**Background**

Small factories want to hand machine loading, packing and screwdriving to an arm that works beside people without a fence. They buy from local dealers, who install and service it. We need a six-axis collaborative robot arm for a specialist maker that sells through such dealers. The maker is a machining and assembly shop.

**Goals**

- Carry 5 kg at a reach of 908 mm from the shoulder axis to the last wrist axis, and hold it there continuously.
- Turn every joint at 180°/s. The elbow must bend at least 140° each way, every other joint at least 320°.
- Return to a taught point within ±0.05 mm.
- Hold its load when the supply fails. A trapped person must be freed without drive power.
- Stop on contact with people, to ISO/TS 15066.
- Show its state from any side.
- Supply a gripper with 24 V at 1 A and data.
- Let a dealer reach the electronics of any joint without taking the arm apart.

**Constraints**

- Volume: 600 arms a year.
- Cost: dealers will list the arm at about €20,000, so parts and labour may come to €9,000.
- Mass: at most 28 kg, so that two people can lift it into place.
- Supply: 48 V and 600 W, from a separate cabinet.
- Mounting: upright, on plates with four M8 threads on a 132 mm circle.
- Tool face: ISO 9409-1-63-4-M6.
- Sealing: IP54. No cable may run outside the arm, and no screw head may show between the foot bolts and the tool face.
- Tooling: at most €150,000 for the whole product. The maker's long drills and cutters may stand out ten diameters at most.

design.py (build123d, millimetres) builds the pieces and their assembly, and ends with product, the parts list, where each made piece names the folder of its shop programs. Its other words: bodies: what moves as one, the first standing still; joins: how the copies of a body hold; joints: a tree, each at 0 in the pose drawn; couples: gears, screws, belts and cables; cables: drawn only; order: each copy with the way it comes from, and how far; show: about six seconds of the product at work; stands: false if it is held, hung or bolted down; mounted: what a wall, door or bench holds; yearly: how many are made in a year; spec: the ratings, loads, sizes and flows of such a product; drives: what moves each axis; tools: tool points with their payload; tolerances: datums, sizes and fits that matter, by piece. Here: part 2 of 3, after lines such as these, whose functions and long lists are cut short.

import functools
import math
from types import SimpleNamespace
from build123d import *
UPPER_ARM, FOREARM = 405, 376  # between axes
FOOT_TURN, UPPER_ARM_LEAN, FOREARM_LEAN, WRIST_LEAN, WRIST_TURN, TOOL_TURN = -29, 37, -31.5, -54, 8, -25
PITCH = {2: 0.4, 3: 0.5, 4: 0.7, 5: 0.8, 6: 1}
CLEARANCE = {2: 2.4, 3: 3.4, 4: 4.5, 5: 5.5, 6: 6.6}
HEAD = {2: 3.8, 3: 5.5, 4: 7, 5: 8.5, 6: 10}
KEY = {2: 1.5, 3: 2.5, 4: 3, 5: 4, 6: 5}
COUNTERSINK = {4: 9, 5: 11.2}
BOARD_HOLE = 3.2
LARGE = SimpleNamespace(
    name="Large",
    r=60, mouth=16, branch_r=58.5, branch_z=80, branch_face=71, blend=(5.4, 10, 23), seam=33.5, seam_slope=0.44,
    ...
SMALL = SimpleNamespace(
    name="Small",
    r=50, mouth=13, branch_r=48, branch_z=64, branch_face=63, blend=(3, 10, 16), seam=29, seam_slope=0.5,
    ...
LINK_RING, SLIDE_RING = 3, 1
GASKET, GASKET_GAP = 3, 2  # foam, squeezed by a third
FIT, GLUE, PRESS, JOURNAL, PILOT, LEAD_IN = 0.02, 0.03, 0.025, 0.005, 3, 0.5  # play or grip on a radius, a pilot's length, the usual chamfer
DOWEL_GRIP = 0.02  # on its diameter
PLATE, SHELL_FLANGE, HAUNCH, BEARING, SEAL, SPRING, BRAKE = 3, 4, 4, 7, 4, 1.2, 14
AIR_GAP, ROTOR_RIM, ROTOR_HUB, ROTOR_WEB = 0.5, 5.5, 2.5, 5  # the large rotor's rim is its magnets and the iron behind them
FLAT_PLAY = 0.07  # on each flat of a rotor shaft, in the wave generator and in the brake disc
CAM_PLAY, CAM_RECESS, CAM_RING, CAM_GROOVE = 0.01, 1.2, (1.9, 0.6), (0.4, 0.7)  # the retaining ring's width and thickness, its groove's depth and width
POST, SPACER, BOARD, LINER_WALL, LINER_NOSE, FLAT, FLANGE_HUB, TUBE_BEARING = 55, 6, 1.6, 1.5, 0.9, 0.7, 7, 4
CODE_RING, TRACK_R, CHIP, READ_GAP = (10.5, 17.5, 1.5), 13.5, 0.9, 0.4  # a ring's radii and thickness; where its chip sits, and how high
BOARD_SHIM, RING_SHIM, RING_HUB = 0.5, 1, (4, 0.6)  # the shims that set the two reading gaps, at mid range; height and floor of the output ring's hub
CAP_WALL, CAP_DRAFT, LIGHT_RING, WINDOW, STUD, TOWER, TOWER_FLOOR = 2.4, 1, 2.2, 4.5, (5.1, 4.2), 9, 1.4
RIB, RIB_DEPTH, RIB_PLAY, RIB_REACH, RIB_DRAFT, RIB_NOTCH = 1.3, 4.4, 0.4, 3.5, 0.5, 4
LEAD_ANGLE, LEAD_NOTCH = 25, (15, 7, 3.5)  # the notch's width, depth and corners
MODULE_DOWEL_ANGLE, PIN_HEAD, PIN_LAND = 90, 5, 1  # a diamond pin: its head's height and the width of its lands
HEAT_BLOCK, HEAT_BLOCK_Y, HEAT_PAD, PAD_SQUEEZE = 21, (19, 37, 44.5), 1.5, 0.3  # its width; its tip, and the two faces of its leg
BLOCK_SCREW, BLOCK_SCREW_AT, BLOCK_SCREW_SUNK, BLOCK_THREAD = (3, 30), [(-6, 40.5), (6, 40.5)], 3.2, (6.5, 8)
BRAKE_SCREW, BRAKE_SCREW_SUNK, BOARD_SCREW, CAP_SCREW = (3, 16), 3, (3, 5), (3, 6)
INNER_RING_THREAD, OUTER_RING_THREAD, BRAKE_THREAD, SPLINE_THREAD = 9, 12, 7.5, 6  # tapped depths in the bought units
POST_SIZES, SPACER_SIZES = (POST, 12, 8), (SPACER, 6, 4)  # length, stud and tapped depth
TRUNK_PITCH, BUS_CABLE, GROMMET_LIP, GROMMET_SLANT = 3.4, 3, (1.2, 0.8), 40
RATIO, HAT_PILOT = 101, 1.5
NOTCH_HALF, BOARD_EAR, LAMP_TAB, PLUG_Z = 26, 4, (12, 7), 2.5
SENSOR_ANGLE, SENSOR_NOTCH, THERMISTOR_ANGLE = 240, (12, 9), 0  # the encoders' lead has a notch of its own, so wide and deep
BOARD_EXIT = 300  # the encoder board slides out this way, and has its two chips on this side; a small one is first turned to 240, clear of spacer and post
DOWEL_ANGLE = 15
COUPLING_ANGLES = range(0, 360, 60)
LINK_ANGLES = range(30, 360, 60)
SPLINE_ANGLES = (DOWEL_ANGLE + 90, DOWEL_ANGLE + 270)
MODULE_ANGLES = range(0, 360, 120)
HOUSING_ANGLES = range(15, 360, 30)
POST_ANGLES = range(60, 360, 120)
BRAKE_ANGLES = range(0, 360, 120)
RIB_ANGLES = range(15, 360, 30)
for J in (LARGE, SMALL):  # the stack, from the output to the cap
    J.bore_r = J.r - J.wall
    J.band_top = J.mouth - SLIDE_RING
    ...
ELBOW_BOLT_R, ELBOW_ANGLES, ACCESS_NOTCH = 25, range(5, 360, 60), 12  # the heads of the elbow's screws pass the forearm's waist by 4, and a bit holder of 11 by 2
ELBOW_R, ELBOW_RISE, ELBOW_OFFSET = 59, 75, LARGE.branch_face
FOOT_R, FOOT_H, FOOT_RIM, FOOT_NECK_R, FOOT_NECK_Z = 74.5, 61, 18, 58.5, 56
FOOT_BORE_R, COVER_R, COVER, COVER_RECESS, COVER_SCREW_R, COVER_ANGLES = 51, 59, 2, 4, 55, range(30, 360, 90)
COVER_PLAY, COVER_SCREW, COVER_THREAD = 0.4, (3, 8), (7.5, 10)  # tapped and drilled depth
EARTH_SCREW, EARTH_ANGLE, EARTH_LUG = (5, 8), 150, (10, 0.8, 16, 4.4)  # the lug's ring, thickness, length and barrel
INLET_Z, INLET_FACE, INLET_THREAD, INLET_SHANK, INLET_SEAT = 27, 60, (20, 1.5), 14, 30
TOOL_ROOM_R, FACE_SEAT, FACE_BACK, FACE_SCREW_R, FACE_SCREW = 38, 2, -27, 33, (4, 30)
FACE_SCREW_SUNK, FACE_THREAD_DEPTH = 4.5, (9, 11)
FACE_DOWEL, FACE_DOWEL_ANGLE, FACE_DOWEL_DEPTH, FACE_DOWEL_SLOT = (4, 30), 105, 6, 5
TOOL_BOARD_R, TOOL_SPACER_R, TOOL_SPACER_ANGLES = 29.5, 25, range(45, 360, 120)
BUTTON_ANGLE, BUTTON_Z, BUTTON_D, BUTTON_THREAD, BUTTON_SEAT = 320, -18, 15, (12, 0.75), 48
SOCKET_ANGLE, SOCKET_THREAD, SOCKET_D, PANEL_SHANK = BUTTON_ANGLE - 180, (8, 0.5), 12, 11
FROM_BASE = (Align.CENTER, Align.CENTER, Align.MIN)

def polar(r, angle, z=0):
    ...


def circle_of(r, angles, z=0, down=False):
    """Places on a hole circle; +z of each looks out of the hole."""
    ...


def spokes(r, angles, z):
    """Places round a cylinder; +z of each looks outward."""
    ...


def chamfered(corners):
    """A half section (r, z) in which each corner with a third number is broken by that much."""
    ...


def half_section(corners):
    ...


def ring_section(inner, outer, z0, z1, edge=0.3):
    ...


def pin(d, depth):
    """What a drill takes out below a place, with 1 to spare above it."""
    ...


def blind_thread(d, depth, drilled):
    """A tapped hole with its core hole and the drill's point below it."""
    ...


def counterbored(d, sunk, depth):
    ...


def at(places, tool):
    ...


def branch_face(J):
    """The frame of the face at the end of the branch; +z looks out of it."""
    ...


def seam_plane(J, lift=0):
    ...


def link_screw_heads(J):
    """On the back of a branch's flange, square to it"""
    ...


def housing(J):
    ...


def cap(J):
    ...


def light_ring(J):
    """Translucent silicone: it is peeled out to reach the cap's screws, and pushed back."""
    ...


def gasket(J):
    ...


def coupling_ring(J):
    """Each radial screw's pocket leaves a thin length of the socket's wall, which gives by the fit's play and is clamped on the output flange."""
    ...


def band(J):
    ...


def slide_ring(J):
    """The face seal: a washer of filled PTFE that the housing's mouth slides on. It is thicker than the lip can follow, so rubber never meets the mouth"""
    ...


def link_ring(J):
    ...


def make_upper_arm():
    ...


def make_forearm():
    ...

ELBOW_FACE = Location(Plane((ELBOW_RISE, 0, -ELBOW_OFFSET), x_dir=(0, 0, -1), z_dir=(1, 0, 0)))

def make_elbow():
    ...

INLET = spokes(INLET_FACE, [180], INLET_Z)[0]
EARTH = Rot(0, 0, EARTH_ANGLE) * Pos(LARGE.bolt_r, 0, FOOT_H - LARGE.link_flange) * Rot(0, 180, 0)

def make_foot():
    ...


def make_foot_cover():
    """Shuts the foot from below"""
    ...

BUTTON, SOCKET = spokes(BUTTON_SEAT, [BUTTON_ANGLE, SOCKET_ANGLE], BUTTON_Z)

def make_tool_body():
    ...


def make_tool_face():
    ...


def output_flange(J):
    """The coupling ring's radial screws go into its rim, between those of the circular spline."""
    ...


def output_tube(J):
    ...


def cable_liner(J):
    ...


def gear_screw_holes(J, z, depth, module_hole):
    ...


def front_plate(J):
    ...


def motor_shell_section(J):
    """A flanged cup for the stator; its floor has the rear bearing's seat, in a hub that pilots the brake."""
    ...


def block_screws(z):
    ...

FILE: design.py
def motor_shell(J):
    """The stator's leads and their plug go ahead of it, through an open notch in the floor."""
    width, depth, corner = LEAD_NOTCH
    with BuildPart() as part:
        revolve(half_section(motor_shell_section(J)), Axis.Z)
        with BuildSketch(Plane.XY.offset(J.rear_z - LEAD_IN)):
            with PolarLocations(J.step_r - depth, 1, start_angle=LEAD_ANGLE):
                RectangleRounded(J.shell_r, width, corner, align=(Align.MIN, Align.CENTER))
        extrude(amount=J.rear_wall + 1, mode=Mode.SUBTRACT)
        add([*gear_screw_holes(J, J.ledge_z, SHELL_FLANGE + 1, 3),
             *at(circle_of(J.gear_bolt_r, POST_ANGLES, J.ledge_z), pin(3, SHELL_FLANGE + 1)),
             *at(circle_of(J.gear_bolt_r, [MODULE_DOWEL_ANGLE], J.ledge_z), pin(J.module_pin[1] - DOWEL_GRIP, SHELL_FLANGE + 1)),
             *at(circle_of(J.brake_bolt_r, BRAKE_ANGLES, J.brake_z), pin(3, J.rear_wall + 1))], mode=Mode.SUBTRACT)
        if J is LARGE:
            add(at(block_screws(J.brake_z), blind_thread(BLOCK_SCREW[0], *BLOCK_THREAD)), mode=Mode.SUBTRACT)
    return part.part


def rotor_shaft_section(J):
    """The inner seal's track, and seats for wave generator, seal and front bearing, magnets, rear bearing, brake disc and encoder hub."""
    cam_r, journal_r, magnet_r, collar_r, brake_r = J.cam_seat_r - CAM_PLAY, J.shaft_r + JOURNAL, J.magnet_seat_r - GLUE, J.magnet_seat_r + 2, J.shaft_r - 0.5
    hub_r, collar_z, journal_top, end = J.end_r + PRESS, J.core[0] - 3, J.rear_z + BEARING + 0.5, J.tube_bearing_z - 0.3
    return [(J.shaft_bore_r, J.nose_z), (J.end_r, J.nose_z, LEAD_IN), (J.end_r, J.cam_z - LEAD_IN), (cam_r, J.cam_z - LEAD_IN, 0.2), (cam_r, J.cam_top), (journal_r, J.cam_top, 0.3),
            (journal_r, J.shell_z), (magnet_r, J.shell_z), (magnet_r, collar_z), (collar_r, collar_z, 0.3), (collar_r, J.core[0], 0.3), (magnet_r, J.core[0]), (magnet_r, J.rear_z, 0.3),
            (journal_r, J.rear_z), (journal_r, journal_top), (brake_r, journal_top + 1), (brake_r, J.encoder_hub_z, 0.2), (hub_r, J.encoder_hub_z), (hub_r, end, 0.3), (J.shaft_bore_r, end)]


def rotor_shaft(J):
    with BuildPart() as part:
        revolve(half_section(rotor_shaft_section(J)), Axis.Z)
        with Locations((0, J.flat_r + 2, J.flat_z), (0, -J.flat_r - 2, J.flat_z)):  # two flats drive the brake disc
            Box(2 * J.shaft_r, 4, 12, align=FROM_BASE, mode=Mode.SUBTRACT)
        with Locations((0, J.cam_flat_r + 2, J.nose_z), (0, -J.cam_flat_r - 2, J.nose_z)):  # two more drive the wave generator
            Box(2 * J.shaft_r, 4, J.cam_top - J.nose_z, align=FROM_BASE, mode=Mode.SUBTRACT)
        revolve(half_section(ring_section(J.cam_groove_r, J.shaft_r, J.cam_hub_z - CAM_GROOVE[1], J.cam_hub_z, edge=0)), Axis.Z, mode=Mode.SUBTRACT)  # for its retaining ring
    return part.part


def encoder_hub_section(J):
    """Pressed on the rotor shaft's end, it holds the output tube's bearing, centres the motor's code ring and shields that from the brake's field."""
    seat_r, body_r, pilot_r, floor = J.tube_bearing_r - JOURNAL, J.tube_bearing_r + 2.5, CODE_RING[1] + GLUE, J.motor_ring_z
    return [(J.end_r, J.encoder_hub_z, 0.3), (body_r, J.encoder_hub_z, 0.3), (body_r, floor - 2), (CODE_RING[1] + 1, floor - 2, 0.3), (CODE_RING[1] + 1, floor + 1, 0.3), (pilot_r, floor + 1, 0.3),
            (pilot_r, floor), (seat_r, floor, 0.3), (seat_r, J.tube_bearing_z), (J.end_r, J.tube_bearing_z)]


def encoder_hub(J):
    with BuildPart() as part:
        revolve(half_section(encoder_hub_section(J)), Axis.Z)
    return part.part


BLOCK_TOP, BLOCK_ARM_Z = LARGE.drive_board_z - HEAT_PAD + PAD_SQUEEZE, LARGE.encoder_board_z + BOARD + 1


def make_large_heat_block():
    """Stands on the motor shell, reaches over the encoder board, and leads the bridge's heat to the housing."""
    tip, inner, outer = HEAT_BLOCK_Y
    with BuildPart() as part:
        with BuildSketch(Plane.YZ):
            Polygon((inner, LARGE.brake_z), (outer, LARGE.brake_z), (outer, BLOCK_TOP), (tip, BLOCK_TOP), (tip, BLOCK_ARM_Z), (inner, BLOCK_ARM_Z), align=None)
        extrude(amount=HEAT_BLOCK / 2, both=True)
        add(at(block_screws(BLOCK_TOP), counterbored(BLOCK_SCREW[0], BLOCK_SCREW_SUNK, BLOCK_SCREW[1])), mode=Mode.SUBTRACT)
    return part.part


# ================================================================ boards
def board(outline):
    with BuildPart() as part:
        extrude(outline, amount=BOARD)
    return part.part


def eared_disc(J):
    with BuildSketch(mode=Mode.PRIVATE) as sketch:
        Circle(J.board_r)
        with Locations(*[Rot(0, 0, angle) * Pos(J.rib_r - 0.9, 0) for angle in RIB_ANGLES]):  # the cap's ribs pass here
            SlotOverall(2 * RIB_DEPTH, RIB_NOTCH, align=(Align.MIN, Align.CENTER), mode=Mode.SUBTRACT)
        with Locations(*circle_of(J.gear_bolt_r, POST_ANGLES)):
            Circle(BOARD_EAR)
            Circle(BOARD_HOLE / 2, mode=Mode.SUBTRACT)
    return sketch.sketch


def drive_board(J):
    with BuildSketch() as outline:
        add(eared_disc(J))
        Circle(J.cable_r, mode=Mode.SUBTRACT)
        with Locations((J.notch_x + 30, 0)):
            RectangleRounded(60, 2 * NOTCH_HALF, 1.5, mode=Mode.SUBTRACT)
        with PolarLocations(J.board_r, 1, start_angle=SENSOR_ANGLE):
            RectangleRounded(2 * SENSOR_NOTCH[1], SENSOR_NOTCH[0], 1.5, mode=Mode.SUBTRACT)
    return board(outline.sketch)


def light_board(J):
    with BuildSketch() as hollow:
        Circle(J.lamp_bore_r)
        with Locations((0, -J.lamp_bore_r)):
            RectangleRounded(LAMP_TAB[0], 2 * LAMP_TAB[1], 1.5, mode=Mode.SUBTRACT)
    with BuildSketch() as outline:
        add(eared_disc(J))
        add(hollow.sketch, mode=Mode.SUBTRACT)
    return board(outline.sketch)


def round_board(r, bore_r, hole_r, angles):
    with BuildSketch() as outline:
        Circle(r)
        Circle(bore_r, mode=Mode.SUBTRACT)
        with Locations(*circle_of(hole_r, angles)):
            Circle(BOARD_HOLE / 2, mode=Mode.SUBTRACT)
    return board(outline.sketch)


def encoder_board(J):
    """Open on one side, a little wider than the code rings, so that it slides out from under the glued one."""
    with BuildSketch() as outline:
        Circle(J.brake_bolt_r + BOARD_EAR)
        with Locations(Rot(0, 0, BOARD_EXIT) * Pos(J.tube_end_r + 0.5, 0)):
            RectangleRounded(3 * J.brake_bolt_r, 2 * CODE_RING[1] + 1, 1.5, align=(Align.MAX, Align.CENTER), mode=Mode.SUBTRACT)
        with Locations(*circle_of(J.brake_bolt_r, POST_ANGLES)):
            Circle(BOARD_HOLE / 2, mode=Mode.SUBTRACT)
    return board(outline.sketch)


def make_tool_board():
    return round_board(TOOL_BOARD_R, SMALL.cable_r, TOOL_SPACER_R, [-a for a in TOOL_SPACER_ANGLES])


# ================================================================ bought units
def turned(corners, holes=()):
    with BuildPart() as part:
        revolve(half_section(corners), Axis.Z)
        if holes:
            add(holes, mode=Mode.SUBTRACT)
    return part.part


def spline_screws(J):
    """Two sunk screws hold the circular spline on the output bearing while the wave generator goes in."""
    return circle_of(J.spline_bolt_r, SPLINE_ANGLES, J.spline_z + J.spline_screw[0] + 0.3, down=True)


def circular_spline(J):
    bore, pilot, d = J.pitch_r + 0.1, J.race[0] - FIT, J.spline_screw[0]
    return turned([(bore, J.spline_z), (J.spline_r, J.spline_z, LEAD_IN), (J.spline_r, J.race_z, 0.3), (pilot, J.race_z), (pilot, J.race_z + 1.5, 0.3), (bore, J.race_z + 1.5)],
                  [*at(circle_of(J.spline_bolt_r, J.output_angles, J.race_z), pin(CLEARANCE[J.output_screw[0]], J.spline + 1)),
                   *at(circle_of(J.spline_bolt_r, SPLINE_ANGLES, J.spline_z, down=True), counterbored(d, d + 0.3, J.spline + 1))])


def flexspline(J):
    """Its flange is piloted on both sides: in the output bearing, and on the front plate."""
    inner, outer, skin = J.pitch_r - 0.7, J.pitch_r - 0.1, J.hat_z + 0.6
    spigot = [(J.race[1] + 0.7, J.hat_z), (J.race[1] + 0.7, J.hat_z - HAT_PILOT), (J.hat_pilot_r - FIT / 2, J.hat_z - HAT_PILOT, 0.3), (J.hat_pilot_r - FIT / 2, J.hat_z)]
    return turned([(inner, J.cam_z), (outer, J.cam_z), (outer, J.hat_z), *spigot, (J.gear_r, J.hat_z, 0.3), (J.gear_r, J.plate_z, 0.3), (J.hat_r, J.plate_z, LEAD_IN), (J.hat_r, skin), (inner, skin)],
                  gear_screw_holes(J, J.plate_z, J.hat + 1, CLEARANCE[3]))


def wave_generator(J):
    """The cam with its thin ball bearing. It slides on the rotor shaft's two flats, against a shoulder, and its retaining ring lies in a recess."""
    outer, recess_r = J.pitch_r - 0.8, J.cam_seat_r + 3.5
    balls = lambda z, into: [(outer - 4.5, z), (outer - 4.5, z + into), (outer - 1.2, z + into), (outer - 1.2, z)]
    with BuildPart() as part:
        revolve(half_section([(J.end_r, J.cam_hub_z), (recess_r, J.cam_hub_z), (recess_r, J.cam_z), *balls(J.cam_z, 1), (outer, J.cam_z, 0.3), (outer, J.cam_top, 0.3),
                              *balls(J.cam_top, -1)[::-1], (J.end_r, J.cam_top, J.cam_seat_r - J.end_r + 0.4)]), Axis.Z)
        with BuildSketch(Plane.XY.offset(J.cam_z)):
            Circle(J.cam_seat_r)
            Rectangle(4 * J.shaft_r, 2 * (J.cam_flat_r + FLAT_PLAY), mode=Mode.INTERSECT)
        extrude(amount=J.spline, mode=Mode.SUBTRACT)
    return part.part


def cam_ring(J):
    width, thick = CAM_RING
    return turned(ring_section(J.cam_groove_r, J.cam_groove_r + width, J.cam_hub_z - thick, J.cam_hub_z, edge=0))


def raceway(J, gap):
    """The vee in which the crossed rollers run."""
    r, z = J.race[1] + gap, J.race_z + 1 + J.race_width / 2
    return [(r, z - 2.5), (r + 2.5, z), (r, z + 2.5)]


def output_inner_ring(J):
    bore, outer, top = *J.race, J.hat_z - 1.5
    return turned([(bore, J.race_z, 0.3), (outer, J.race_z), *raceway(J, 0), (outer, top), (bore, top, 0.3)],
                  [*at(circle_of(J.spline_bolt_r, J.output_angles, J.race_z, down=True), pin(J.output_screw[0], INNER_RING_THREAD)),
                   *at(circle_of(J.spline_bolt_r, SPLINE_ANGLES, J.race_z, down=True), pin(J.spline_screw[0], SPLINE_THREAD))])


def output_outer_ring(J):
    bore, front, recess = J.race[1] + 0.2, J.race_z + 1, J.hat_z - HAT_PILOT - 0.3
    return turned([(bore, front), (J.gear_r, front, 0.3), (J.gear_r, J.hat_z, 0.3), (J.hat_pilot_r, J.hat_z, 0.3), (J.hat_pilot_r, recess), (bore, recess), *raceway(J, 0.2)[::-1]],
                  [*at(circle_of(J.gear_bolt_r, HOUSING_ANGLES, J.hat_z), pin(J.housing_screw[0], OUTER_RING_THREAD)),
                   *at(circle_of(J.gear_bolt_r, MODULE_ANGLES, J.hat_z), pin(CLEARANCE[3], J.race_width + 1))])


def stator(J):
    """The laminations, with the potted end turns of its coils at each end."""
    outer, coil_out, coil_in, top = J.stator_r - GLUE, J.stator_r - 2, J.air_gap_r + 1.5, J.stator_z + J.stator
    with BuildPart() as part:
        revolve(half_section([(J.air_gap_r, J.core[0], LEAD_IN), (coil_in, J.core[0]), (coil_in, J.stator_z, 1.5), (coil_out, J.stator_z, 1.5), (coil_out, J.core[0]), (outer, J.core[0], 0.3),
                              (outer, J.core[1], LEAD_IN), (coil_out, J.core[1]), (coil_out, top, 1.5), (coil_in, top, 1.5), (coil_in, J.core[1]), (J.air_gap_r, J.core[1])]), Axis.Z)
        with Locations((0, 0, J.stator_z - 1), (0, 0, J.core[1] + 1)), PolarLocations((coil_in + coil_out) / 2, J.coils, start_angle=LEAD_ANGLE + 180 / J.coils):
            Box(coil_out - coil_in + 2, 1.2, J.end_turns, align=FROM_BASE, mode=Mode.SUBTRACT)
    return part.part


def magnet_ring(J):
    """The large one is recessed on both sides, to a web between its hub and its rim."""
    outer, (low, high) = J.air_gap_r - AIR_GAP, J.core
    with BuildPart() as part:
        revolve(half_section(ring_section(J.magnet_seat_r, outer, low, high, edge=0.4)), Axis.Z)
        if J is LARGE:
            depth = (high - low - ROTOR_WEB) / 2
            for z0, z1 in ((low - 1, low + depth), (high - depth, high + 1)):
                revolve(half_section(ring_section(J.magnet_seat_r + ROTOR_HUB, outer - ROTOR_RIM, z0, z1, edge=0.8)), Axis.Z, mode=Mode.SUBTRACT)
    return part.part


def bearing_ring(bore_r, outer_r, width, outer):
    """The inner ring with its row of balls, or the outer ring with its groove and seals."""
    middle, centre_r, groove_r = width / 2, (bore_r + outer_r) / 2, 0.3 * (outer_r - bore_r)
    seat_r, land_r, ball_r = (outer_r, centre_r - groove_r / 2, groove_r) if outer else (bore_r, centre_r - groove_r / 2 - 0.2, groove_r - 0.05)
    half, edge = math.sqrt(ball_r ** 2 - (centre_r - land_r) ** 2), 0.3 if width > 5 else 0.2
    with BuildPart() as part:
        with BuildSketch(Plane.XZ):
            with BuildLine():
                Polyline(*chamfered([(land_r, middle - half), (land_r, 0), (seat_r, 0, edge), (seat_r, width, edge), (land_r, width), (land_r, middle + half)]))
                ThreePointArc((land_r, middle + half), (centre_r + ball_r, middle), (land_r, middle - half))
            make_face()
        revolve(axis=Axis.Z)
    return part.part


def rotor_bearing(J, outer):
    return bearing_ring(J.shaft_r, J.bearing_r, BEARING, outer)


def tube_bearing(J, outer):
    return bearing_ring(J.tube_seat_r, J.tube_bearing_r, TUBE_BEARING, outer)


def lip_seal(shaft_r, seat_r):
    """Its open side, at z = 0, faces the grease. The lip has no spring; it is drawn 0.15 into the shaft, and the jacket as far into the seat."""
    lip, jacket = shaft_r - 0.15, seat_r + 0.15
    return turned([(lip, 1), (shaft_r + 1, 0.5), (shaft_r + 2, SEAL - 1), (seat_r - 1.2, SEAL - 1), (seat_r - 1.2, 0), (jacket, 0), (jacket, SEAL, LEAD_IN), (shaft_r + 1, SEAL)])


def wave_spring(J):
    """Two nested turns of 0.4 strip, drawn as one and 0.2 into the bearing and the shell. They press harder than the wave generator thrusts (160 and 64 N), so the rotor stays put."""
    waves, strip, inner, outer, low = 4, 0.8, J.bearing_r - 3.4, J.bearing_r - 0.4, J.rear_z + BEARING - 0.2
    rise = (SPRING + 0.4 - strip) / 2

    def across(angle):
        z = low + rise * (1 + math.cos(math.radians(waves * angle)))
        return Wire.make_polygon([polar(inner, angle, z), polar(outer, angle, z), polar(outer, angle, z + strip), polar(inner, angle, z + strip)])
    with BuildPart() as part:
        add([Solid.make_loft([across(start + a) for a in range(0, 181, 5)]) for start in (0, 180)])
    return part.part


def brake_body(J):
    """Magnet, sprung armature and end plate; the disc runs between the last two."""
    slot_r, low, high, bore, mouth = J.brake_bolt_r - 2.6, J.hub_top + 1.8, J.hub_top + 5.2, J.shaft_r + 3.5, J.shaft_r + 5.5
    return turned([(J.hub_r, J.brake_z, LEAD_IN), (J.brake_r, J.brake_z, 0.3), (J.brake_r, J.brake_top, 0.3), (mouth, J.brake_top), (mouth, high), (slot_r, high), (slot_r, low),
                   (bore, low), (bore, J.hub_top + 0.3), (J.hub_r, J.hub_top + 0.3)],
                  [*at(circle_of(J.brake_bolt_r, BRAKE_ANGLES, J.brake_top), counterbored(3, BRAKE_SCREW_SUNK, BRAKE + 1)),
                   *at(circle_of(J.brake_bolt_r, POST_ANGLES, J.brake_top), pin(3, BRAKE_THREAD))])


def brake_disc(J):
    with BuildSketch() as bore:
        Circle(J.shaft_r - 0.5 + GLUE)
        Rectangle(4 * J.shaft_r, 2 * (J.flat_r + FLAT_PLAY), mode=Mode.INTERSECT)
    with BuildPart() as part:
        for r, z, thick in ((J.shaft_r + 2.5, J.flat_z + 0.6, 3.9), (J.brake_bolt_r - 3, J.hub_top + 2, 3)):
            with BuildSketch(Plane.XY.offset(z)):
                Circle(r)
                add(bore.sketch, mode=Mode.SUBTRACT)
            extrude(amount=thick)
    return part.part


def motor_encoder(J):
    """A nonius ring, with tracks of 32 and 31 pole pairs; it faces the encoder board from below."""
    inner, outer, thick = CODE_RING
    return turned(ring_section(inner, outer, J.motor_ring_z, J.motor_ring_z + thick, edge=0.2))


def output_encoder(J):
    """The same ring on a hub, which stands on its shim at the output tube's end; it faces the encoder board from above."""
    bore, hub_r, (_, outer, thick), z, floor = J.cable_r + LINER_NOSE, J.tube_end_r + 2, CODE_RING, J.output_ring_z, J.tube_top + RING_SHIM
    return turned([(J.tube_end_r, z, 0.3), (outer, z, 0.2), (outer, z + thick + 0.5, 0.2), (hub_r, z + thick + 0.5), (hub_r, J.encoder_top, 0.3), (bore, J.encoder_top), (bore, floor), (J.tube_end_r, floor)])


def ring_shim_radii(J):
    return J.cable_r + 1, J.tube_end_r - 0.1


def ring_shim(J):
    """Peeled to set the output ring's reading gap, once the board is set."""
    return turned(ring_section(*ring_shim_radii(J), J.tube_top, J.tube_top + RING_SHIM, edge=0))


def board_shim():
    """DIN 988; three of one thickness lie under the encoder board's spacers, and set the motor ring's reading gap."""
    return turned(ring_section(1.55, 3, 0, BOARD_SHIM, edge=0))


def heat_pad():
    """It sticks on the heat block, and is drawn into the drive board by all of its squeeze."""
    tip, inner, _ = HEAT_BLOCK_Y
    with BuildPart() as part:
        with Locations((0, (tip + inner) / 2, BLOCK_TOP)):
            Box(HEAT_BLOCK, inner - tip, HEAT_PAD, align=FROM_BASE)
    return part.part


def harness_grommet(J):
    """Sits in a board's bore and grips the three wires, so that their twist ends here and not at the plugs, toward which its holes slant."""
    bore, (lip, thick) = J.cable_r + 0.1, GROMMET_LIP
    wires = [Pos(0, row, BOARD / 2) * Rot(0, -GROMMET_SLANT, 0) * Pos(0, 0, 4) * pin(d, 9) for row, d in ((TRUNK_PITCH, J.trunk), (0, J.trunk), (-TRUNK_PITCH, BUS_CABLE))]
    return turned([(0, -thick), (bore + lip, -thick, 0.4), (bore + lip, 0), (bore, 0), (bore, BOARD), (bore + lip, BOARD), (bore + lip, BOARD + thick, 0.4), (0, BOARD + thick)], wires)


def earth_lug():
    across, thick, length, barrel = EARTH_LUG
    with BuildPart() as part:
        with BuildSketch():
            Circle(across / 2)
            Rectangle(length - 5, barrel, align=(Align.MIN, Align.CENTER))
            Circle(CLEARANCE[EARTH_SCREW[0]] / 2, mode=Mode.SUBTRACT)
        extrude(amount=thick)
        with BuildSketch(Plane.YZ.offset(length)):
            with Locations((0, barrel / 2 + 0.1)):
                Circle(barrel / 2)
        extrude(amount=-8)
    return part.part


def screw(d, length, head, socket_top, key):
    with BuildPart() as part:
        revolve(half_section([(0, -length), (d / 2, -length, 0.12 * d), *head, (0, socket_top)]), Axis.Z)
        with BuildSketch(Plane.XY.offset(socket_top)):
            RegularPolygon(key / 2, 6, major_radius=False)
        extrude(amount=-0.4 * d, mode=Mode.SUBTRACT)
    return part.part


def cap_screw(d, length):
    return screw(d, length, [(d / 2, 0), (HEAD[d] / 2, 0), (HEAD[d] / 2, d, 0.1 * d)], d, KEY[d])


def countersunk_screw(d, length):
    return screw(d, length, [(d / 2, (d - COUNTERSINK[d]) / 2), (COUNTERSINK[d] / 2, 0)], 0, KEY[d - 1])


def button_screw(d, length):
    rim, high = 0.95 * d, 0.55 * d
    return screw(d, length, [(d / 2, 0), (rim, 0), (rim, 0.1 * d), (0.8 * d, 2 * high / 3), (rim / 2, high)], high, 2)


def dowel(d, length):
    return turned([(0, 0), (d / 2, 0, 0.1 * d), (d / 2, length, 0.1 * d), (0, length)])


def diamond_pin(J):
    """Its two lands lie along y, square to the line from the pilot: it clocks the module, and forgives 0.07 or more in the hole's radius."""
    (head, shank), land = J.module_pin, PIN_LAND / 2
    r = head / 2 - 0.01
    with BuildPart() as part:
        revolve(half_section([(0, -SHELL_FLANGE), (shank / 2, -SHELL_FLANGE, 0.3), (shank / 2, 0), (r, 0), (r, PIN_HEAD - 1.5), (r - 0.4, PIN_HEAD), (0, PIN_HEAD)]), Axis.Z)
        with BuildSketch():
            Circle(head)
            waist = shank / 2 + 0.4
            Polygon((waist, 0), (land, r), (-land, r), (-waist, 0), (-land, -r), (land, -r), align=None, mode=Mode.SUBTRACT)
        extrude(amount=PIN_HEAD, mode=Mode.SUBTRACT)
    return part.part


def standoff(length, stud, tapped, flats=5.5):
    with BuildPart() as part:
        with BuildSketch():
            RegularPolygon(flats / 2, 6, major_radius=False, rotation=30)
        extrude(amount=length)
        revolve(half_section([(0, -stud), (1.5, -stud, 0.3), (1.5, 0), (0, 0)]), Axis.Z)
        add(Pos(0, 0, length) * pin(3, tapped), mode=Mode.SUBTRACT)
    return part.part


def panel_socket(thread, shank, collar_d, collar, nose_d, nose):
    """A round socket that screws into a wall: z = 0 is the underside of its collar."""
    outside = [(thread / 2, -shank, 0.4), (thread / 2, 0), (collar_d / 2, 0), (collar_d / 2, collar, 0.4), (nose_d / 2, collar), (nose_d / 2, collar + nose, 0.4)]
    return turned([(0, -shank), *outside, (nose_d / 2 - 1.2, collar + nose), (nose_d / 2 - 1.2, collar + 1), (0, collar + 1)])

def release_button():
    r = BUTTON_THREAD[0] / 2
    return turned([(0, -PANEL_SHANK), (r, -PANEL_SHANK, 0.4), (r, 0), (BUTTON_D / 2, 0), (BUTTON_D / 2, 1.6, 0.6), (0, 2)])


# ================================================================ the made pieces of each joint size
def make_large_housing():
    return housing(LARGE)


def make_small_housing():
    return housing(SMALL)


def make_large_cap():
    return cap(LARGE)


def make_small_cap():
    return cap(SMALL)


def make_large_light_ring():
    return light_ring(LARGE)


def make_small_light_ring():
    return light_ring(SMALL)


def make_large_gasket():
    return gasket(LARGE)


def make_small_gasket():
    return gasket(SMALL)


def make_large_coupling_ring():
    return coupling_ring(LARGE)


def make_small_coupling_ring():
    return coupling_ring(SMALL)


def make_large_band():
    return band(LARGE)


def make_small_band():
    return band(SMALL)


def make_large_slide_ring():
    return slide_ring(LARGE)


def make_small_slide_ring():
    return slide_ring(SMALL)


def make_large_link_ring():
    return link_ring(LARGE)


def make_small_link_ring():
    return link_ring(SMALL)


def make_large_output_flange():
    return output_flange(LARGE)


def make_small_output_flange():
    return output_flange(SMALL)


def make_large_output_tube():
    return output_tube(LARGE)


def make_small_output_tube():
    return output_tube(SMALL)


def make_large_cable_liner():
    return cable_liner(LARGE)


def make_small_cable_liner():
    return cable_liner(SMALL)


def make_large_front_plate():
    return front_plate(LARGE)


def make_small_front_plate():
    return front_plate(SMALL)


def make_large_motor_shell():
    return motor_shell(LARGE)


def make_small_motor_shell():
    return motor_shell(SMALL)


def make_large_rotor_shaft():
    return rotor_shaft(LARGE)


def make_small_rotor_shaft():
    return rotor_shaft(SMALL)


def make_large_encoder_hub():
    return encoder_hub(LARGE)


def make_small_encoder_hub():
    return encoder_hub(SMALL)


def make_large_drive_board():
    return drive_board(LARGE)


def make_small_drive_board():
    return drive_board(SMALL)


def make_large_encoder_board():
    return encoder_board(LARGE)


def make_small_encoder_board():
    return encoder_board(SMALL)


def make_large_light_board():
    return light_board(LARGE)


def make_small_light_board():
    return light_board(SMALL)


# ================================================================ where the joints stand
def leaning(angle):
    return Vector(0, math.sin(math.radians(angle)), math.cos(math.radians(angle)))


def joint_frame(J, centre, to_cap, branch):
    return Location(Plane(centre - to_cap * J.branch_z, x_dir=branch, z_dir=to_cap))


ACROSS, UP = Vector(1, 0, 0), Vector(0, 0, 1)
SHOULDER_OFFSET, WRIST_OFFSET = LARGE.branch_face + LARGE.branch_z, SMALL.branch_face + SMALL.branch_z
TOOL_WAY = leaning(WRIST_LEAN - 90) * math.cos(math.radians(WRIST_TURN)) + ACROSS * math.sin(math.radians(WRIST_TURN))
CENTRE_1 = UP * (FOOT_H + LARGE.branch_z)
CENTRE_2 = CENTRE_1 - ACROSS * SHOULDER_OFFSET
CENTRE_3 = CENTRE_2 + leaning(UPPER_ARM_LEAN) * UPPER_ARM
CENTRE_4 = CENTRE_3 + ACROSS * (LARGE.branch_z + ELBOW_OFFSET) + leaning(FOREARM_LEAN) * FOREARM
CENTRE_5 = CENTRE_4 - ACROSS * WRIST_OFFSET
CENTRE_6 = CENTRE_5 + leaning(WRIST_LEAN) * WRIST_OFFSET

# The frames of the six housings, and of the faces that their outputs bolt to
CASES = [joint_frame(LARGE, CENTRE_1, UP, -ACROSS), joint_frame(LARGE, CENTRE_2, -ACROSS, leaning(UPPER_ARM_LEAN)), joint_frame(LARGE, CENTRE_3, -ACROSS, -leaning(UPPER_ARM_LEAN)),
         joint_frame(SMALL, CENTRE_4, ACROSS, -leaning(FOREARM_LEAN)), joint_frame(SMALL, CENTRE_5, -leaning(WRIST_LEAN), ACROSS), joint_frame(SMALL, CENTRE_6, -TOOL_WAY, -leaning(WRIST_LEAN))]
FOOT, ELBOW, TOOL = Rot(0, 0, FOOT_TURN), joint_frame(LARGE, CENTRE_3, -ACROSS, leaning(FOREARM_LEAN)), CASES[5] * Rot(0, 0, TOOL_TURN)
OUTPUTS = [FOOT * Pos(0, 0, FOOT_H), CASES[0] * branch_face(LARGE), ELBOW, CASES[4] * branch_face(SMALL), CASES[5] * branch_face(SMALL), TOOL]
SIZES = [LARGE] * 3 + [SMALL] * 3
LARGE_SEAMS = [CASES[1] * branch_face(LARGE), CASES[2] * branch_face(LARGE)]
SMALL_SEAMS = [ELBOW * ELBOW_FACE, CASES[3] * branch_face(SMALL)]
FOREARM_FRAME = ELBOW * ELBOW_FACE * Pos(0, 0, LINK_RING)
TOOL_BOARD = TOOL * Pos(0, 0, -SMALL.link_flange - SPACER) * Rot(180, 0, 0)
LARGE_LINK_SCREWS = [seam * place for seam in LARGE_SEAMS for place in link_screw_heads(LARGE)]
SMALL_LINK_SCREWS = [SMALL_SEAMS[1] * place for place in link_screw_heads(SMALL)]
ELBOW_SCREWS = [FOREARM_FRAME * place for place in circle_of(ELBOW_BOLT_R, ELBOW_ANGLES, SMALL.link_flange)]


def link_dowel_place(J):
    return Pos(polar(J.bolt_r, DOWEL_ANGLE, (LINK_RING - J.dowel[1]) / 2))


def module_pin_place(J):
    return Rot(0, 0, MODULE_DOWEL_ANGLE) * Pos(J.gear_bolt_r, 0, J.ledge_z)


def gasket_place(J):
    """It sticks on the housing's rim, and is drawn into the cap by all of its squeeze."""
    return Pos(0, 0, (GASKET - GASKET_GAP) / 2 * math.hypot(1, J.seam_slope)) * Location(seam_plane(J, -GASKET / 2))


def placed(frames, J, piece, places=(Location(),)):
    """A copy at each place in each of the three joints of that size."""
    return [frame * place * piece for frame, size in zip(frames, SIZES) if size is J for place in places]


if __name__ == "__main__":
    L, S = LARGE, SMALL
    short_screw, spacer = button_screw(*BOARD_SCREW), standoff(*SPACER_SIZES)
    assembly = Compound(children=[
        FOOT * make_foot(),  # Foot-1
        FOOT * Pos(0, 0, COVER_RECESS - COVER) * make_foot_cover(),  # Foot cover-1
        *[FOOT * place * button_screw(*COVER_SCREW) for place in circle_of(COVER_SCREW_R, COVER_ANGLES, COVER_RECESS - COVER, down=True)],  # Cover screw
        FOOT * INLET * panel_socket(INLET_THREAD[0], INLET_SHANK, INLET_SEAT - 3, 6, 23, 16),  # Inlet-1
        FOOT * EARTH * earth_lug(),  # Earth lug-1
        FOOT * EARTH * Pos(0, 0, EARTH_LUG[1]) * cap_screw(*EARTH_SCREW),  # Earth screw-1
        LARGE_SEAMS[0] * Pos(0, 0, LINK_RING) * make_upper_arm(),  # Upper arm-1
        ELBOW * make_elbow(),  # Elbow-1
        FOREARM_FRAME * make_forearm(),  # Forearm-1
        *[seam * ring for ring in [make_large_link_ring()] for seam in LARGE_SEAMS],  # Large link ring
        *[seam * link_dowel_place(L) * dowel(*L.dowel) for seam in LARGE_SEAMS],  # Large link dowel
        *[place * bolt for bolt in [cap_screw(*L.link_screw)] for place in LARGE_LINK_SCREWS],  # Large link screw
        *[seam * ring for ring in [make_small_link_ring()] for seam in SMALL_SEAMS],  # Small link ring
        *[seam * link_dowel_place(S) * dowel(*S.dowel) for seam in SMALL_SEAMS],  # Small link dowel
        *[place * bolt for bolt in [cap_screw(*S.link_screw)] for place in SMALL_LINK_SCREWS],  # Small link screw
        *[place * bolt for bolt in [cap_screw(*S.link_screw)] for place in ELBOW_SCREWS],  # Elbow screw
        *placed(CASES, L, make_large_housing()),  # Large housing
        *placed(CASES, S, make_small_housing()),  # Small housing
        *placed(CASES, L, make_large_gasket(), [gasket_place(L)]),  # Large gasket
        *placed(CASES, S, make_small_gasket(), [gasket_place(S)]),  # Small gasket
        *placed(CASES, L, make_large_cap()),  # Large cap
        *placed(CASES, S, make_small_cap()),  # Small cap
        *placed(CASES, L, button_screw(*CAP_SCREW), circle_of(L.gear_bolt_r, POST_ANGLES, L.tower_z + TOWER_FLOOR)),  # Large cap screw
        *placed(CASES, S, button_screw(*CAP_SCREW), circle_of(S.gear_bolt_r, POST_ANGLES, S.tower_z + TOWER_FLOOR)),  # Small cap screw
        *placed(CASES, L, make_large_light_ring()),  # Large light ring
        *placed(CASES, S, make_small_light_ring()),  # Small light ring
        *placed(OUTPUTS, L, make_large_coupling_ring()),  # Large coupling ring
        *placed(OUTPUTS, S, make_small_coupling_ring()),  # Small coupling ring
        *placed(OUTPUTS, L, countersunk_screw(*L.coupling_screw), circle_of(L.bolt_r, COUPLING_ANGLES, L.ring)),  # Large coupling screw
        *placed(OUTPUTS, S, countersunk_screw(*S.coupling_screw), circle_of(S.bolt_r, COUPLING_ANGLES, S.ring)),  # Small coupling screw
        *placed(OUTPUTS, L, dowel(*L.dowel), circle_of(L.bolt_r, [DOWEL_ANGLE], (L.ring - L.dowel[1]) / 2)),  # Large coupling dowel
        *placed(OUTPUTS, S, dowel(*S.dowel), circle_of(S.bolt_r, [DOWEL_ANGLE], (S.ring - S.dowel[1]) / 2)),  # Small coupling dowel
        *placed(OUTPUTS, L, cap_screw(*L.radial_screw), spokes(L.radial_seat, L.radial_angles, L.radial_z)),  # Large radial screw
        *placed(OUTPUTS, S, cap_screw(*S.radial_screw), spokes(S.radial_seat, S.radial_angles, S.radial_z)),  # Small radial screw
        *placed(OUTPUTS, L, make_large_band()),  # Large band
        *placed(OUTPUTS, S, make_small_band()),  # Small band
        *placed(OUTPUTS, L, make_large_slide_ring(), [Pos(0, 0, L.band_top)]),  # Large slide ring
        *placed(OUTPUTS, S, make_small_slide_ring(), [Pos(0, 0, S.band_top)]),  # Small slide ring
        *placed(OUTPUTS, L, make_large_output_flange()),  # Large output flange
        *placed(OUTPUTS, S, make_small_output_flange()),  # Small output flange
        *placed(OUTPUTS, L, cap_screw(*L.output_screw), circle_of(L.spline_bolt_r, L.output_angles, L.ring + L.output_screw[0] + 0.5, down=True)),  # Large output screw
        *placed(OUTPUTS, S, cap_screw(*S.output_screw), circle_of(S.spline_bolt_r, S.output_angles, S.ring + S.output_screw[0] + 0.5, down=True)),  # Small output screw
        *placed(OUTPUTS, L, lip_seal(L.end_r, L.inner_seal_r), [Pos(0, 0, L.spline_z) * Rot(180, 0, 0)]),  # Large inner seal
        *placed(OUTPUTS, S, lip_seal(S.end_r, S.inner_seal_r), [Pos(0, 0, S.spline_z) * Rot(180, 0, 0)]),  # Small inner seal
        *placed(OUTPUTS, L, make_large_output_tube()),  # Large output tube
        *placed(OUTPUTS, S, make_small_output_tube()),  # Small output tube
        *placed(OUTPUTS, L, tube_bearing(L, outer=False), [Pos(0, 0, L.tube_bearing_z)]),  # Large tube bearing inner ring
        *placed(OUTPUTS, S, tube_bearing(S, outer=False), [Pos(0, 0, S.tube_bearing_z)]),  # Small tube bearing inner ring
        *placed(OUTPUTS, L, make_large_cable_liner()),  # Large cable liner
        *placed(OUTPUTS, S, make_small_cable_liner()),  # Small cable liner
        *placed(OUTPUTS, L, output_encoder(L)),  # Large output encoder
        *placed(OUTPUTS, S, output_encoder(S)),  # Small output encoder
        *placed(OUTPUTS, L, ring_shim(L)),  # Large ring shim
        *placed(OUTPUTS, S, ring_shim(S)),  # Small ring shim
        *placed(OUTPUTS, L, circular_spline(L)),  # Large circular spline
        *placed(OUTPUTS, S, circular_spline(S)),  # Small circular spline
        *placed(OUTPUTS, L, cap_screw(*L.spline_screw), spline_screws(L)),  # Large spline screw
        *placed(OUTPUTS, S, cap_screw(*S.spline_screw), spline_screws(S)),  # Small spline screw
        *placed(OUTPUTS, L, output_inner_ring(L)),  # Large output bearing inner ring
        *placed(OUTPUTS, S, output_inner_ring(S)),  # Small output bearing inner ring
        *placed(CASES, L, output_outer_ring(L)),  # Large output bearing outer ring
        *placed(CASES, S, output_outer_ring(S)),  # Small output bearing outer ring
        *placed(CASES, L, flexspline(L)),  # Large flexspline
        *placed(CASES, S, flexspline(S)),  # Small flexspline
        *placed(CASES, L, wave_generator(L)),  # Large wave generator
        *placed(CASES, S, wave_generator(S)),  # Small wave generator
        *placed(CASES, L, cam_ring(L)),  # Large retaining ring
        *placed(CASES, S, cam_ring(S)),  # Small retaining ring
        *placed(CASES, L, make_large_front_plate()),  # Large front plate
        *placed(CASES, S, make_small_front_plate()),  # Small front plate
        *placed(CASES, L, lip_seal(L.shaft_r, L.seal_r), [Pos(0, 0, L.seal_z)]),  # Large shaft seal
        *placed(CASES, S, lip_seal(S.shaft_r, S.seal_r), [Pos(0, 0, S.seal_z)]),  # Small shaft seal
        *placed(CASES, L, make_large_motor_shell()),  # Large motor shell
        *placed(CASES, S, make_small_motor_shell()),  # Small motor shell
        *placed(CASES, L, cap_screw(*L.module_screw), circle_of(L.gear_bolt_r, MODULE_ANGLES, L.race_z + 1, down=True)),  # Large module screw
        *placed(CASES, S, cap_screw(*S.module_screw), circle_of(S.gear_bolt_r, MODULE_ANGLES, S.race_z + 1, down=True)),  # Small module screw
        *placed(CASES, L, diamond_pin(L), [module_pin_place(L)]),  # Large module dowel
        *placed(CASES, S, diamond_pin(S), [module_pin_place(S)]),  # Small module dowel
        *placed(CASES, L, cap_screw(*L.housing_screw), circle_of(L.gear_bolt_r, HOUSING_ANGLES, L.ledge_top)),  # Large housing screw
        *placed(CASES, S, cap_screw(*S.housing_screw), circle_of(S.gear_bolt_r, HOUSING_ANGLES, S.ledge_top)),  # Small housing screw
        *placed(CASES, L, stator(L)),  # Large stator
        *placed(CASES, S, stator(S)),  # Small stator
        *placed(CASES, L, magnet_ring(L)),  # Large rotor
        *placed(CASES, S, magnet_ring(S)),  # Small rotor
        *placed(CASES, L, make_large_rotor_shaft()),  # Large rotor shaft
        *placed(CASES, S, make_small_rotor_shaft()),  # Small rotor shaft
        *placed(CASES, L, rotor_bearing(L, outer=False), [Pos(0, 0, L.shell_z - BEARING), Pos(0, 0, L.rear_z)]),  # Large rotor bearing inner ring
        *placed(CASES, S, rotor_bearing(S, outer=False), [Pos(0, 0, S.shell_z - BEARING), Pos(0, 0, S.rear_z)]),  # Small rotor bearing inner ring
        *placed(CASES, L, rotor_bearing(L, outer=True), [Pos(0, 0, L.shell_z - BEARING), Pos(0, 0, L.rear_z)]),  # Large rotor bearing outer ring
        *placed(CASES, S, rotor_bearing(S, outer=True), [Pos(0, 0, S.shell_z - BEARING), Pos(0, 0, S.rear_z)]),  # Small rotor bearing outer ring
        *placed(CASES, L, wave_spring(L)),  # Large wave spring
        *placed(CASES, S, wave_spring(S)),  # Small wave spring
        *placed(CASES, L, brake_body(L)),  # Large brake
        *placed(CASES, S, brake_body(S)),  # Small brake
        *placed(CASES, L, brake_disc(L)),  # Large brake disc
        *placed(CASES, S, brake_disc(S)),  # Small brake disc
        *placed(CASES, L, cap_screw(*BRAKE_SCREW), circle_of(L.brake_bolt_r, BRAKE_ANGLES, L.brake_top - BRAKE_SCREW_SUNK)),  # Large brake screw
        *placed(CASES, S, cap_screw(*BRAKE_SCREW), circle_of(S.brake_bolt_r, BRAKE_ANGLES, S.brake_top - BRAKE_SCREW_SUNK)),  # Small brake screw
        *placed(CASES, L, make_large_encoder_hub()),  # Large encoder hub
        *placed(CASES, S, make_small_encoder_hub()),  # Small encoder hub
        *placed(CASES, L, tube_bearing(L, outer=True), [Pos(0, 0, L.tube_bearing_z)]),  # Large tube bearing outer ring
        *placed(CASES, S, tube_bearing(S, outer=True), [Pos(0, 0, S.tube_bearing_z)]),  # Small tube bearing outer ring
        *placed(CASES, L, motor_encoder(L)),  # Large motor encoder
        *placed(CASES, S, motor_encoder(S)),  # Small motor encoder
        *placed(CASES, L, board_shim(), circle_of(L.brake_bolt_r, POST_ANGLES, L.brake_top)),  # Large board shim
        *placed(CASES, S, board_shim(), circle_of(S.brake_bolt_r, POST_ANGLES, S.brake_top)),  # Small board shim
        *placed(CASES, L, spacer, circle_of(L.brake_bolt_r, POST_ANGLES, L.brake_top + BOARD_SHIM)),  # Large encoder spacer
        *placed(CASES, S, spacer, circle_of(S.brake_bolt_r, POST_ANGLES, S.brake_top + BOARD_SHIM)),  # Small encoder spacer
        *placed(CASES, L, make_large_encoder_board(), [Pos(0, 0, L.encoder_board_z)]),  # Large encoder board
        *placed(CASES, S, make_small_encoder_board(), [Pos(0, 0, S.encoder_board_z)]),  # Small encoder board
        *placed(CASES, L, short_screw, circle_of(L.brake_bolt_r, POST_ANGLES, L.encoder_board_z + BOARD)),  # Large encoder screw
        *placed(CASES, S, short_screw, circle_of(S.brake_bolt_r, POST_ANGLES, S.encoder_board_z + BOARD)),  # Small encoder screw
        *placed(CASES, L, make_large_heat_block()),  # Large heat block
        *placed(CASES, L, cap_screw(*BLOCK_SCREW), block_screws(BLOCK_TOP - BLOCK_SCREW_SUNK)),  # Large block screw
        *placed(CASES, L, heat_pad()),  # Large heat pad
        *placed(CASES, L, harness_grommet(L), [Pos(0, 0, L.drive_board_z)]),  # Large harness grommet
        *placed(CASES, S, harness_grommet(S), [Pos(0, 0, S.drive_board_z)]),  # Small harness grommet
        *placed(CASES, L, standoff(*POST_SIZES, L.post_flats), circle_of(L.gear_bolt_r, POST_ANGLES, L.ledge_top)),  # Large post
        *placed(CASES, S, standoff(*POST_SIZES, S.post_flats), circle_of(S.gear_bolt_r, POST_ANGLES, S.ledge_top)),  # Small post
        *placed(CASES, L, make_large_drive_board(), [Pos(0, 0, L.drive_board_z)]),  # Large drive board
        *placed(CASES, S, make_small_drive_board(), [Pos(0, 0, S.drive_board_z)]),  # Small drive board
        *placed(CASES, L, spacer, circle_of(L.gear_bolt_r, POST_ANGLES, L.drive_board_z + BOARD)),  # Large light spacer
        *placed(CASES, S, spacer, circle_of(S.gear_bolt_r, POST_ANGLES, S.drive_board_z + BOARD)),  # Small light spacer
        *placed(CASES, L, make_large_light_board(), [Pos(0, 0, L.light_board_z)]),  # Large light board
        *placed(CASES, S, make_small_light_board(), [Pos(0, 0, S.light_board_z)]),  # Small light board
        TOOL * make_tool_body(),  # Tool body-1
        TOOL * make_tool_face(),  # Tool face-1
        TOOL * Pos(polar(FACE_SCREW_R, FACE_DOWEL_ANGLE, FACE_BACK - FACE_DOWEL_DEPTH)) * dowel(*FACE_DOWEL),  # Face dowel-1
        *[TOOL * place * cap_screw(*FACE_SCREW) for place in circle_of(FACE_SCREW_R, LINK_ANGLES, -FACE_SCREW_SUNK)],  # Face screw
        *[TOOL * place * spacer for place in circle_of(TOOL_SPACER_R, TOOL_SPACER_ANGLES, -S.link_flange, down=True)],  # Tool spacer
        TOOL_BOARD * make_tool_board(),  # Tool board-1
        TOOL_BOARD * harness_grommet(S),  # Tool grommet-1
        *[TOOL * place * short_screw for place in circle_of(TOOL_SPACER_R, TOOL_SPACER_ANGLES, -S.link_flange - SPACER - BOARD, down=True)],  # Tool board screw
        TOOL * BUTTON * release_button(),  # Release button-1
        TOOL * SOCKET * panel_socket(SOCKET_THREAD[0], PANEL_SHANK, SOCKET_D, 1.6, 8, 4),  # Tool socket-1
    ])

# ================================================================ the product
AXES = ["base", "shoulder", "elbow", "wrist 1", "wrist 2", "wrist 3"]
CHAIN = ["foot", "shoulder", "upper arm", "forearm", "wrist 1", "wrist 2", "tool"]
CASE_BODIES = ["shoulder", "upper arm", "upper arm", "forearm", "wrist 1", "wrist 2"]
OUTPUT_BODIES = ["foot", "shoulder", "forearm", "wrist 1", "wrist 2", "tool"]
GREY, BRIGHT = "#63686d paint", "aluminium"

# What one joint has, and how many of each
ON_CASE = {"housing": 1, "gasket": 1, "cap": 1, "cap screw": 3, "light ring": 1, "output bearing outer ring": 1, "flexspline": 1, "front plate": 1, "shaft seal": 1, "motor shell": 1,
           "module screw": 3, "module dowel": 1, "housing screw": 12, "stator": 1, "rotor bearing outer ring": 2, "wave spring": 1, "brake": 1, "brake screw": 3, "board shim": 3,
           "encoder spacer": 3, "encoder board": 1, "encoder screw": 3, "harness grommet": 1, "post": 3, "drive board": 1, "light spacer": 3, "light board": 1}
ON_LARGE_CASE = {"heat block": 1, "block screw": 2, "heat pad": 1}
ON_OUTPUT = {"coupling ring": 1, "coupling screw": 6, "coupling dowel": 1, "band": 1, "slide ring": 1, "output flange": 1, "inner seal": 1, "output tube": 1,
             "tube bearing inner ring": 1, "cable liner": 1, "ring shim": 1, "output encoder": 1, "circular spline": 1, "spline screw": 2, "output bearing inner ring": 1}
ON_ROTOR = {"wave generator": 1, "retaining ring": 1, "rotor": 1, "rotor shaft": 1, "rotor bearing inner ring": 2, "brake disc": 1, "encoder hub": 1, "tube bearing outer ring": 1, "motor encoder": 1}


def numbered(name, first, last):
    return [f"{name}-{n}" for n in range(first, last + 1)]


def of(k, *pieces):
    """The copies of these pieces in joint k."""
    counts = ON_CASE | ON_LARGE_CASE | ON_OUTPUT | ON_ROTOR | {"output screw": SIZES[k].output_screws, "radial screw": len(SIZES[k].radial_angles)}
    return [copy for piece in pieces for copy in numbered(f"{SIZES[k].name} {piece}", k % 3 * counts[piece] + 1, (k % 3 + 1) * counts[piece])]


def point(frame, *local):
    return [round(v, 3) for v in (frame * Pos(*local)).position]


def way(frame, *local):
    return [round(v, 6) for v in (frame * Pos(*local)).position - frame.position]


def tapped(d, places, depth, male=False, pitch=None):
    return [{"male": male, "d": d, "pitch": pitch or PITCH[d], "from": point(place, 0, 0, 0), "to": point(place, 0, 0, -depth)} for place in places]


def made(name, material, finish):
    return {name: {"folder": name.lower().replace(" ", "_"), "material": material, "finish": finish}}


def standard(norm, size):
    return {"bought": f"{norm} {'' if norm == 'ISO2338' else 'M'}{size[0]}x{size[1]}"}


def steel_standoff(length, stud, depth, flats=5.5):
    return {"bought": f"hexagon standoff M3 x {length}, male and female, {flats:g} across flats, stud {stud} long", "material": "free-cutting steel 11SMnPb30", "finish": "zinc steel",
            "threads": tapped(3, [Location()], stud, male=True) + tapped(3, [Pos(0, 0, length)], depth)}


MADE_IN_JOINT = {
    "housing": ("aluminium A356", GREY),  # all castings are heat treated to T6 before they are milled
    "cap": ("PC-ABS", "white plastic"),
    "light ring": ("silicone", "#cdf03a plastic"),
    "gasket": ("foam", "#63686d plastic"),  # closed-cell EPDM with one adhesive face
    "coupling ring": ("aluminium 6061-T6", BRIGHT),
    "band": ("rubber NBR", "black rubber"),
    "slide ring": ("PTFE", "#8d9094 plastic"),  # the bearing grade with 15% graphite, which spares soft counterfaces
    "link ring": ("aluminium 6061-T6", BRIGHT),
    "output flange": ("aluminium 7075-T6", BRIGHT),
    "output tube": ("aluminium 6061-T6", BRIGHT),
    "cable liner": ("acetal (POM)", "white plastic"),
    "front plate": ("aluminium 6061-T6", BRIGHT),
    "motor shell": ("aluminium 6061-T6", BRIGHT),
    "rotor shaft": ("alloy steel 42CrMo4", "steel"),
    "encoder hub": ("free-cutting steel 11SMnPb30", "blackened steel"),
    "drive board": ("FR4", "green plastic"),
    "encoder board": ("FR4", "green plastic"),
    "light board": ("FR4", "white plastic"),
}


def grommet(J):
    return {"bought": f"split cable grommet for a {2 * J.cable_r:g} hole, three wires", "material": "silicone", "finish": "black rubber"}


def joint_pieces(J, gear, race, motor, brake, bearing, thin_bearing, spring, grams):
    unit = lambda bought, piece, finish="steel", material="bearing steel 100Cr6": {"bought": bought, "material": material, "finish": finish, "grams": grams[piece]}
    code_ring = lambda what, piece: unit(f"magnetic nonius ring {2 * CODE_RING[1]:g}, 32 and 31 pole pairs, {what}", piece, "#3a3a3c plastic", "stainless steel 430")
    seal = lambda shaft_r, seat_r: {"bought": f"rotary shaft seal {2 * shaft_r:g} x {2 * seat_r:g} x {SEAL}, low-friction lip without spring", "material": "rubber NBR", "finish": "black rubber", "grams": 4}
    inner_threads = tapped(J.output_screw[0], circle_of(J.spline_bolt_r, J.output_angles, J.race_z, down=True), INNER_RING_THREAD)
    inner_threads += tapped(J.spline_screw[0], circle_of(J.spline_bolt_r, SPLINE_ANGLES, J.race_z, down=True), SPLINE_THREAD)
    steel = lambda bought, material, **more: {"bought": bought, "material": material, "finish": "steel", **more}
    outer_threads = tapped(J.housing_screw[0], circle_of(J.gear_bolt_r, HOUSING_ANGLES, J.hat_z), OUTER_RING_THREAD)
    bought = {
        "circular spline": unit(gear, "circular spline", material="ductile iron"),
        "flexspline": unit(gear, "flexspline", material="alloy steel 42CrMo4"),
        "wave generator": unit(gear, "wave generator"),
        "output bearing inner ring": unit(race, "inner ring") | {"threads": inner_threads},
        "output bearing outer ring": unit(race, "outer ring", "blackened steel") | {"threads": outer_threads},
        "stator": unit(motor, "stator", "copper", "electrical steel M270-35A"),
        "rotor": unit(motor, "rotor", "blackened steel", "steel C45"),
        "brake": unit(brake, "brake", "zinc steel", "steel C45") | {"threads": tapped(3, circle_of(J.brake_bolt_r, POST_ANGLES, J.brake_top), BRAKE_THREAD)},
        "brake disc": unit(brake, "brake disc", "#4a4036 plastic", "steel C45"),
        "rotor bearing inner ring": unit(bearing, "small ring"),
        "rotor bearing outer ring": unit(bearing, "large ring"),
        "tube bearing inner ring": unit(thin_bearing, "thin inner ring"),
        "tube bearing outer ring": unit(thin_bearing, "thin outer ring"),
        "motor encoder": code_ring("flat", "motor encoder"),
        "output encoder": code_ring(f"on a hub for a {2 * J.tube_end_r:g} shaft", "output encoder"),
        "shaft seal": seal(J.shaft_r, J.seal_r),
        "inner seal": seal(J.end_r, J.inner_seal_r),
        "harness grommet": grommet(J),
        "wave spring": {"bought": f"nested wave spring for a {2 * J.bearing_r:g} bore, {spring}", "material": "spring steel", "finish": "blackened steel", "flexible": True},
        "retaining ring": steel(f"light spiral retaining ring for a {2 * J.cam_seat_r:g} shaft, {CAM_RING[1]:g} thick", "spring steel", flexible=True),
        "ring shim": steel("laminated shim ring {:g} x {:g}, peeled to suit in layers of 0.05 from 2".format(*(2 * r for r in ring_shim_radii(J))), "stainless steel 304"),
        "board shim": steel("shim washer DIN 988 3 x 6, chosen to suit from 0.1 to 1", "steel DC01"),
        "module dowel": steel("diamond locating pin {:g}, shank {:g} m6, hardened and ground".format(*J.module_pin), "tool steel O1"),
        "post": steel_standoff(*POST_SIZES, J.post_flats),
        "encoder spacer": steel_standoff(*SPACER_SIZES),
        "light spacer": steel_standoff(*SPACER_SIZES),
        "coupling screw": standard("ISO10642", J.coupling_screw),
        "radial screw": standard("ISO4762", J.radial_screw),
        "output screw": standard("ISO4762", J.output_screw),
        "module screw": standard("ISO4762", J.module_screw),
        "housing screw": standard("ISO4762", J.housing_screw),
        "spline screw": standard("ISO4762", J.spline_screw),
        "link screw": standard("ISO4762", J.link_screw),
        "brake screw": standard("ISO4762", BRAKE_SCREW),
        "encoder screw": standard("ISO7380", BOARD_SCREW),
        "cap screw": standard("ISO7380", CAP_SCREW),
        "coupling dowel": standard("ISO2338", J.dowel),
        "link dowel": standard("ISO2338", J.dowel),
    }
    pieces = {f"{J.name} {piece}": entry for piece, entry in bought.items()}
    for piece, (material, finish) in MADE_IN_JOINT.items():
        pieces |= made(f"{J.name} {piece}", material, finish)
    return pieces


def panel_part(bought, thread, shank, finish, grams):
    return {"bought": bought, "material": "brass C360", "finish": finish, "grams": grams, "threads": tapped(thread[0], [Location()], shank, male=True, pitch=thread[1])}


PIECES = {
    **made("Foot", "aluminium 6061-T6", "#a6a5aa paint"), **made("Foot cover", "aluminium 5052-H32", BRIGHT),
    **made("Upper arm", "aluminium A356", GREY), **made("Elbow", "aluminium A356", GREY), **made("Forearm", "aluminium A356", GREY),
    **made("Tool body", "aluminium 6061-T6", BRIGHT), **made("Tool face", "aluminium 6061-T6", BRIGHT), **made("Tool board", "FR4", "green plastic"),
    **joint_pieces(LARGE, "strain wave gear, high-torque hat type with pilots, size 25, 101:1", "crossed roller bearing 68 x 110 x 22, sealed",
                   "frameless servo motor 85 x 30 with thermistor, stack 22, 48 V 690 W, 2.2 Nm at 3000 rpm", "power-off brake 72 x 14, 48 V 8 W, 2 Nm",
                   "ball bearing 6806-ZZ, 30 x 42 x 7", "ball bearing 6704-ZZ, 20 x 27 x 4", "free height 2.4, 210 N at 1.2",
                   {"circular spline": 170, "flexspline": 135, "wave generator": 115, "inner ring": 375, "outer ring": 520, "stator": 400, "rotor": 240, "brake": 240, "brake disc": 25,
                    "small ring": 9, "large ring": 17, "thin inner ring": 2.5, "thin outer ring": 3.5, "motor encoder": 5, "output encoder": 10}),
    **joint_pieces(SMALL, "strain wave gear, high-torque hat type with pilots, size 17, 101:1", "crossed roller bearing 48 x 80 x 17.5, sealed",
                   "frameless servo motor 60 x 26 with thermistor, stack 18, 48 V 170 W, 0.55 Nm at 3000 rpm", "power-off brake 58 x 14, 48 V 6 W, 0.6 Nm",
                   "ball bearing 6805-ZZ, 25 x 37 x 7", "ball bearing 6703-ZZ, 17 x 23 x 4", "free height 1.9, 190 N at 1.2",
                   {"circular spline": 62, "flexspline": 58, "wave generator": 35, "inner ring": 160, "outer ring": 215, "stator": 225, "rotor": 69, "brake": 135, "brake disc": 14,
                    "small ring": 8, "large ring": 14, "thin inner ring": 1.5, "thin outer ring": 2.5, "motor encoder": 5, "output encoder": 11}),
    **made("Large heat block", "aluminium 6061-T6", BRIGHT),
    "Large heat pad": {"bought": f"thermal pad {HEAT_BLOCK} x {HEAT_BLOCK_Y[1] - HEAT_BLOCK_Y[0]} x {HEAT_PAD}, 3 W/mK, insulating, one face tacky", "material": "silicone", "finish": "#8fb4d8 plastic"},
    "Large block screw": standard("ISO4762", BLOCK_SCREW),
    "Elbow screw": standard("ISO4762", SMALL.link_screw),
    "Tool grommet": grommet(SMALL),
    "Cover screw": standard("ISO7380", COVER_SCREW),
    "Earth screw": standard("ISO4762", EARTH_SCREW),
    "Earth lug": {"bought": "ring terminal M5 for 1.5 mm2", "material": "copper", "finish": "tin", "grams": 1},
    "Face screw": standard("ISO4762", FACE_SCREW),
    "Face dowel": standard("ISO2338", FACE_DOWEL),
    "Tool board screw": standard("ISO7380", BOARD_SCREW),
    "Tool spacer": steel_standoff(*SPACER_SIZES),
    "Inlet": panel_part("round panel connector M23, 48 V 20 A, with earth and five signal contacts", INLET_THREAD, INLET_SHANK, "nickel", 60),
    "Tool socket": panel_part("panel connector M8, 6 pins, 24 V 1 A", SOCKET_THREAD, PANEL_SHANK, "nickel", 6),
    "Release button": panel_part("sealed push button 12, 24 V", BUTTON_THREAD, PANEL_SHANK, "white plastic", 6),
}

BODIES = {body: [] for body in CHAIN}
BODIES["foot"] += ["Foot-1", "Foot cover-1", "Inlet-1", "Earth lug-1", "Earth screw-1", *numbered("Cover screw", 1, 4)]
BODIES["upper arm"] += ["Upper arm-1", *numbered("Large link ring", 1, 2), *numbered("Large link dowel", 1, 2), *numbered("Large link screw", 1, 12)]
BODIES["forearm"] += ["Elbow-1", "Forearm-1", *numbered("Small link ring", 1, 2), *numbered("Small link dowel", 1, 2), *numbered("Small link screw", 1, 6), *numbered("Elbow screw", 1, 6)]
BODIES["tool"] += ["Tool body-1", "Tool face-1", "Face dowel-1", "Tool board-1", "Tool grommet-1", "Release button-1", "Tool socket-1", *numbered("Face screw", 1, 6), *numbered("Tool spacer", 1, 3), *numbered("Tool board screw", 1, 3)]
